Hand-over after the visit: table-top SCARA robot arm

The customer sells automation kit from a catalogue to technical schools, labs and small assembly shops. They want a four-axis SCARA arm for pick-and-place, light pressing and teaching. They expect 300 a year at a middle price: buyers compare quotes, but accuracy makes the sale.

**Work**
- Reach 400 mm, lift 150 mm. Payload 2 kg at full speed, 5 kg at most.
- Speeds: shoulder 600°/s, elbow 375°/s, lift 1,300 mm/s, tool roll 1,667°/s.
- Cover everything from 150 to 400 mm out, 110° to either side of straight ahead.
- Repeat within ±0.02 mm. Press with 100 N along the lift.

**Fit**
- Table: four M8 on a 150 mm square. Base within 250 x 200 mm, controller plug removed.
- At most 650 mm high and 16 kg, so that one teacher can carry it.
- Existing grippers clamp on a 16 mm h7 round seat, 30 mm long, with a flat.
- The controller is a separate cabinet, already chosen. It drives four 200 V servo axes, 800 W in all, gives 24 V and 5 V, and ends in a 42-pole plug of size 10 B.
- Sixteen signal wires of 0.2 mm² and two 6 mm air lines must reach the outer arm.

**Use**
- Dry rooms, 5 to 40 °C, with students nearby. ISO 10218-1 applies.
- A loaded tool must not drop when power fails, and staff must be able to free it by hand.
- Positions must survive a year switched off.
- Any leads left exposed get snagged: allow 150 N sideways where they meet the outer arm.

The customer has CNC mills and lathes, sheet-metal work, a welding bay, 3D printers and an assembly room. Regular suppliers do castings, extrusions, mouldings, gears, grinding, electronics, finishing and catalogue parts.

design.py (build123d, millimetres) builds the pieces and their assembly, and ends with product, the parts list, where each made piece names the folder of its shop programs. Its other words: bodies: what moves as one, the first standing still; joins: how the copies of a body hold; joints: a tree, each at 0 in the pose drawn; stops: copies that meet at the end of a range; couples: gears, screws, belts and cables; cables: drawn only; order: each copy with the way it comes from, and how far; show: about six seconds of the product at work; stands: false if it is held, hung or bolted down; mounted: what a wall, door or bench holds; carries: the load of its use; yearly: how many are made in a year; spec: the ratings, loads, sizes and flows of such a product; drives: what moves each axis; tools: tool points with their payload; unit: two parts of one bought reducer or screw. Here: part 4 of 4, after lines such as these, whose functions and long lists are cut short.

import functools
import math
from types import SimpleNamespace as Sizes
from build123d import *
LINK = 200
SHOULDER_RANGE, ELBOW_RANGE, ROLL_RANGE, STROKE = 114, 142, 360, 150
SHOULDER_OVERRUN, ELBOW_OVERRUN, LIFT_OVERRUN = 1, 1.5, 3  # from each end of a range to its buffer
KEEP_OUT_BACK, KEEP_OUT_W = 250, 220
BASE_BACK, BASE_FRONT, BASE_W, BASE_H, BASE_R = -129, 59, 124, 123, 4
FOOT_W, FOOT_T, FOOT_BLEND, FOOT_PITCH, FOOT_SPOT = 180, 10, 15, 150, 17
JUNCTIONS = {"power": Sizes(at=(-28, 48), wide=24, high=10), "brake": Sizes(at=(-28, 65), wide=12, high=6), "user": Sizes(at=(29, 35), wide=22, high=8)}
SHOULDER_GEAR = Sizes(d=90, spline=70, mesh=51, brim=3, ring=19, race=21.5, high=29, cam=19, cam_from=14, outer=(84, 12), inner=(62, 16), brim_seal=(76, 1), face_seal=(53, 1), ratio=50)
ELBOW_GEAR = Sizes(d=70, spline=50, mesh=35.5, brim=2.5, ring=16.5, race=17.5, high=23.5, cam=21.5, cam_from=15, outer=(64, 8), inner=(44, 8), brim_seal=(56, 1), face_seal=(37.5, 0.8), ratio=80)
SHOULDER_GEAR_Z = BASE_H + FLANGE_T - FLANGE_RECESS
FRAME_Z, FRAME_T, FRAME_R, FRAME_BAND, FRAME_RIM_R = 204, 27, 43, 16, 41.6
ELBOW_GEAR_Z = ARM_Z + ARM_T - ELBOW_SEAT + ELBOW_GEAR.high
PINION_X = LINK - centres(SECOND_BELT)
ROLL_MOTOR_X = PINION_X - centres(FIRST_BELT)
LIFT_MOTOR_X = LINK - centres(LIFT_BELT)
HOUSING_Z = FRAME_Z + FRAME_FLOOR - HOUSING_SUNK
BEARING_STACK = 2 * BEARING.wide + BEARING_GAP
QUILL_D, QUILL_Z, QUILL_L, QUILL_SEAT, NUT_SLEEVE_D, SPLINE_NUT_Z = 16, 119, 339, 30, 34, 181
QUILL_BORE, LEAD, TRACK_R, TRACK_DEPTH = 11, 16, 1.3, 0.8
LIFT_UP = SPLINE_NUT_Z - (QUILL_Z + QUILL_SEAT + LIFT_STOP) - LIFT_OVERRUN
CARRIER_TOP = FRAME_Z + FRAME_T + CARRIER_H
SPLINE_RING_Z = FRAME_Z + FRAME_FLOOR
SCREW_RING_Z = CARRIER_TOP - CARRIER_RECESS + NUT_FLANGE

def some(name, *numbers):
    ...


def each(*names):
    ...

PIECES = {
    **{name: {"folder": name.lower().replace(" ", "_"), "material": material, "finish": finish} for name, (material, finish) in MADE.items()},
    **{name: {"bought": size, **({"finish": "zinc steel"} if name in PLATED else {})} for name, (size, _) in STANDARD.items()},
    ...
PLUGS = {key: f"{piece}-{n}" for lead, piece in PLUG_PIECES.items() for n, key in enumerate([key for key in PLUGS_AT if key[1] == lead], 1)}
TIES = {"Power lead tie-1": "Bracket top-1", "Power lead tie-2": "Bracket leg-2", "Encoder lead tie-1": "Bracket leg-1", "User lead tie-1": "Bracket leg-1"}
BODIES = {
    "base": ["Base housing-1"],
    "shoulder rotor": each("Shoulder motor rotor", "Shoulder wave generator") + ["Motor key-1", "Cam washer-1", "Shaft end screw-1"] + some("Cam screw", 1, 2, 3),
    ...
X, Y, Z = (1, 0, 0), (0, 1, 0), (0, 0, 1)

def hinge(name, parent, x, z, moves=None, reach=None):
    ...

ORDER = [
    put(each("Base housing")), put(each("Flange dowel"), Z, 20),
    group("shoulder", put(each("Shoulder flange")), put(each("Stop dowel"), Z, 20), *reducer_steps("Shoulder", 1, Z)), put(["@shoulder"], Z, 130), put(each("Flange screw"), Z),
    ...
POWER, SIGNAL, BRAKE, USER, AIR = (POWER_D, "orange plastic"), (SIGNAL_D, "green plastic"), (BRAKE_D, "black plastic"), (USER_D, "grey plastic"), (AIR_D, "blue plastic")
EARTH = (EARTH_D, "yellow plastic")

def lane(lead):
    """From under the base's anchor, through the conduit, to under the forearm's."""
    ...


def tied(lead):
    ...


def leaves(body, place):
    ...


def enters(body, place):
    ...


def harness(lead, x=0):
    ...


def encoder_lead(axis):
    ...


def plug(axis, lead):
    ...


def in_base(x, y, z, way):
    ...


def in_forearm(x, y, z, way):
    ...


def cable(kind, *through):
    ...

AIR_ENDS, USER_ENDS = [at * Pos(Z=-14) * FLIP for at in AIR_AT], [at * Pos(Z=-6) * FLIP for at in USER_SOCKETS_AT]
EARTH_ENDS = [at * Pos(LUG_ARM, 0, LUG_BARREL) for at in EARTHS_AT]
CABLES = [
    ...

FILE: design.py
    cable(SIGNAL, encoder_lead("Lift"), in_base(-66, -50, 97, (9, -2, -4)), in_base(-52, -45, 85, (3, 5, -5)), in_base(-52, -32, 76, (-1, 2, -1)),
          *lane("lift encoder"), in_forearm(-3, -11, 365, (3, -5, -6)), in_forearm(39, -30, 359, (8, -1, 1)), tied("lift encoder"), in_forearm(59, -30, 361, (4, 1, 1)), in_forearm(80, -10, 377, (9, 7, 5)), plug("Lift", "encoder")),
    cable(USER, harness("user"), in_base(-42, -20, 44, (7, 7, 9)), in_base(-39, -11, 57, (-1, 3, 5)), in_base(-47, -4, 69, (-8, 3, 6)), in_base(-92, -6, 86, (-8, -1, 9)),
          *lane("user"), in_forearm(20, -21, 345, (8, -5, -5)), tied("user"), in_forearm(71, -26, 344, (8, 4, 5)), in_forearm(85, -3, 371, (0, 4, 9)), enters("forearm", USER_ENDS[1])),
    cable(AIR, leaves("base", AIR_ENDS[1]), in_base(-82, -6, 20, (4, 1, 3)), in_base(-72, -8, 52, (-3, -2, 8)), in_base(-97, -2, 83, (-4, 3, 9)),
          *lane("right air"), in_forearm(15, -10, 344, (8, -5, -4)), in_forearm(31, -19, 345, (8, -4, 5)), in_forearm(42, -21, 361, (2, 2, 9)), enters("forearm", AIR_ENDS[2])),
    cable(AIR, leaves("base", AIR_ENDS[0]), in_base(-58, 8, 42, (4, 3, 9)), in_base(-63, 14, 69, (-8, 0, 9)), in_base(-91, 8, 89, (-6, -2, 9)),
          *lane("left air"), in_forearm(2, 12, 350, (6, 3, -8)), in_forearm(18, 17, 342, (4, 1, 0)), in_forearm(35, 19, 350, (8, -1, 9)), enters("forearm", AIR_ENDS[3])),
    cable(EARTH, leaves("base", EARTH_ENDS[1]), in_base(-78, -15, 22, (7, 4, 3)), in_base(-66, 11, 59, (-2, 5, 8)), in_base(-83, 18, 81, (-6, -1, 3)),
          *lane("earth"), in_forearm(3, 9, 372, (3, 2, -9)), in_forearm(35, 20, 366, (4, 1, 1)), in_forearm(57, 16, 381, (3, -2, 7)), enters("forearm", EARTH_ENDS[2])),
]

product = {
    "name": "SCARA robot arm, 400 mm reach",
    "yearly": 300,
    "pieces": PIECES,
    "bodies": BODIES,

    # Screws in turning parts (cams, pulleys, pinion, collars), the striker's, the anchors' and the limit screws go in with medium threadlocker
    "joins": [
        *[[f"{buffer}-{n}", stop, "glue"] for buffer, stop in (("Shoulder buffer", "Shoulder stop-1"), ("Stop buffer", "Elbow stop-1")) for n in (1, 2)],
        # Standoffs, nuts and studs are self-clinching; their knurled heads are left off
        *[[fastener, "Rear panel-1", "press"] for fastener in each("Inlet nut", "Board standoff") + some("Earth stud", 1, 2)],
        ["Earth stud-3", "Bracket top-1", "press"],
        ["Flange dowel-1", "Base housing-1", "press"],
        *[[dowel, "Shoulder flange-1", "press"] for dowel in each("Stop dowel")],
        *[[dowel, "Forearm frame-1", "press"] for dowel in each("Carrier dowel")],
        *[[part, "Pinion shaft-1", "press"] for part in each("Pinion bearing inner ring", "Pinion", "Intermediate pulley")],
        ["Pinion clip-1", "Pinion shaft-1", "snap"],
        *[[f"{axis} motor pulley-1", f"{axis} motor rotor-1", "clamp"] for axis in ("Lift", "Roll")],
        *[[f"Cable insert-{n}", f"Harness anchor-{n}", "clamp"] for n in (1, 2)],
        *[[tie, sheet, "tie"] for tie, sheet in TIES.items()],
        *[[f"{piece}-{n}", "Quill-1", join] for piece, join in (("Stop collar", "clamp"), ("Snap ring", "snap"), ("Lift buffer", "press")) for n in (1, 2)],
        *[[f"Harness {lead} socket-1", "Junction plate-1", "snap"] for lead in JUNCTIONS],
        *[[f"Harness {lead} plug-1", f"Harness {lead} socket-1", "press"] for lead in JUNCTIONS],
        ["Button plug-1", "Brake release button-1", "press"],
        *[[plug, f"{axis} motor {'housing' if lead == 'power' else lead}-1", "press"] for (axis, lead), plug in PLUGS.items()],
    ],
    "joints": [
        hinge("shoulder", "base", 0, SHOULDER_GEAR_Z + 8, "inner arm", SHOULDER_RANGE),
        hinge("elbow", "inner arm", LINK, ELBOW_GEAR_Z - 8, "forearm", ELBOW_RANGE),
        hinge("roll", "forearm", 2 * LINK, SPLINE_RING_Z, "spline nut", ROLL_RANGE),
        {"name": "lift", "type": "slide", "on": "spline nut", "moves": "quill", "at": [2 * LINK, 0, FRAME_Z], "axis": Z, "range": [LIFT_UP - STROKE, LIFT_UP]},
        hinge("shoulder rotor", "base", 0, BASE_H - 40),
        hinge("elbow rotor", "forearm", LINK, FRAME_Z + 40),
        hinge("pinion", "forearm", LINK + PINION_X, HOUSING_Z + BEARING_STACK / 2),
        hinge("roll rotor", "forearm", LINK + ROLL_MOTOR_X, FRAME_Z + 90),
        hinge("screw nut", "forearm", 2 * LINK, SCREW_RING_Z),
        hinge("lift rotor", "forearm", LINK + LIFT_MOTOR_X, CARRIER_TOP + 30),
    ],
    "stops": [
        *[{"joint": "shoulder", "at": j * (SHOULDER_RANGE + SHOULDER_OVERRUN), "between": ["Shoulder striker-1", f"Shoulder buffer-{n}"]} for n, j in ((1, -1), (2, 1))],
        {"joint": "lift", "at": LIFT_UP + LIFT_OVERRUN, "between": ["Lift buffer-1", "Spline nut-1"]},
        {"joint": "lift", "at": LIFT_UP - STROKE - LIFT_OVERRUN, "between": ["Lift buffer-2", "Screw nut-1"]},
    ],
    # With the flexspline on the motor's side, a strain wave gear reduces by one more than its nominal ratio.
    "couples": [
        {"follows": "shoulder rotor", "drive": "shoulder", "ratio": SHOULDER_GEAR.ratio + 1, "between": ["Shoulder wave generator-1", "Shoulder circular spline-1"], "unit": True},
        {"follows": "elbow rotor", "drive": "elbow", "ratio": -ELBOW_GEAR.ratio - 1, "between": ["Elbow wave generator-1", "Elbow circular spline-1"], "unit": True},
        {"follows": "screw nut", "drive": "lift", "ratio": -360 / LEAD, "between": ["Screw nut-1", "Quill-1"], "unit": True},
        {"follows": "lift rotor", "drive": "screw nut", "between": ["Lift motor pulley-1", "Screw nut pulley-1"], "belt": "Lift belt-1"},
        {"follows": "pinion", "drive": "roll", "between": ["Pinion-1", "Spline nut pulley-1"], "belt": "Second roll belt-1"},
        {"follows": "roll rotor", "drive": "pinion", "between": ["Roll motor pulley-1", "Intermediate pulley-1"], "belt": "First roll belt-1"},
    ],
    # Shoulder and elbow are rated by their reducers, the roll by its second belt, the lift by its motor.
    "drives": [
        {"joint": "shoulder", "by": ["Shoulder motor stator-1", "Shoulder motor rotor-1"], "rated": 25, "peak": 56, "speed": 600},
        {"joint": "elbow", "by": ["Elbow motor stator-1", "Elbow motor rotor-1"], "rated": 10, "peak": 30, "speed": 375},
        {"joint": "lift", "by": ["Lift motor stator-1", "Lift motor rotor-1"], "rated": 100, "peak": 300, "speed": 1300, "brake": True, "with": "roll"},
        {"joint": "roll", "by": ["Roll motor stator-1", "Roll motor rotor-1"], "rated": 3, "peak": 9, "speed": 1667, "brake": True},
    ],
    "tools": [{"on": "Quill-1", "at": [2 * LINK, 0, QUILL_Z], "payload_kg": 5}],
    "cables": CABLES,
    "order": ORDER,  # the leads are laid and plugged before cover, rear panel and hatch close; they have no step of their own
    "show": [
        {"move": {"shoulder": -35, "elbow": -70, "lift": 15}, "seconds": 1},
        {"move": {"lift": -110}, "seconds": 0.6},
        {"move": {"lift": 15}, "seconds": 0.6},
        {"move": {"shoulder": 45, "elbow": 80, "roll": 180}, "seconds": 1.4},
        {"move": {"lift": -110}, "seconds": 0.6},
        {"move": {"roll": 0}, "seconds": 0.5},
        {"move": {"lift": 15}, "seconds": 0.6},
        {"move": {"shoulder": 0, "elbow": 0, "lift": 0}, "seconds": 1},
    ],
    "stands": False,
    "mounted": ["Base housing-1"],
    "carries": [{"on": ["Quill-1"], "newtons": 50}],
    "spec": {
        "grams": 14000,
        "size": [None, FOOT_W, None], "volts": 200, "watts": 800, "mates": [["Base housing-1", "holes 150"]],
        "keep_out": {"x": [-KEEP_OUT_BACK, 0], "y": [-KEEP_OUT_W / 2, KEEP_OUT_W / 2]},
        "loads": [{"on": "Quill-1", "newtons": 100, "way": Z}, {"on": "Conduit fitting-2", "newtons": 150, "way": Y}],
    },
}
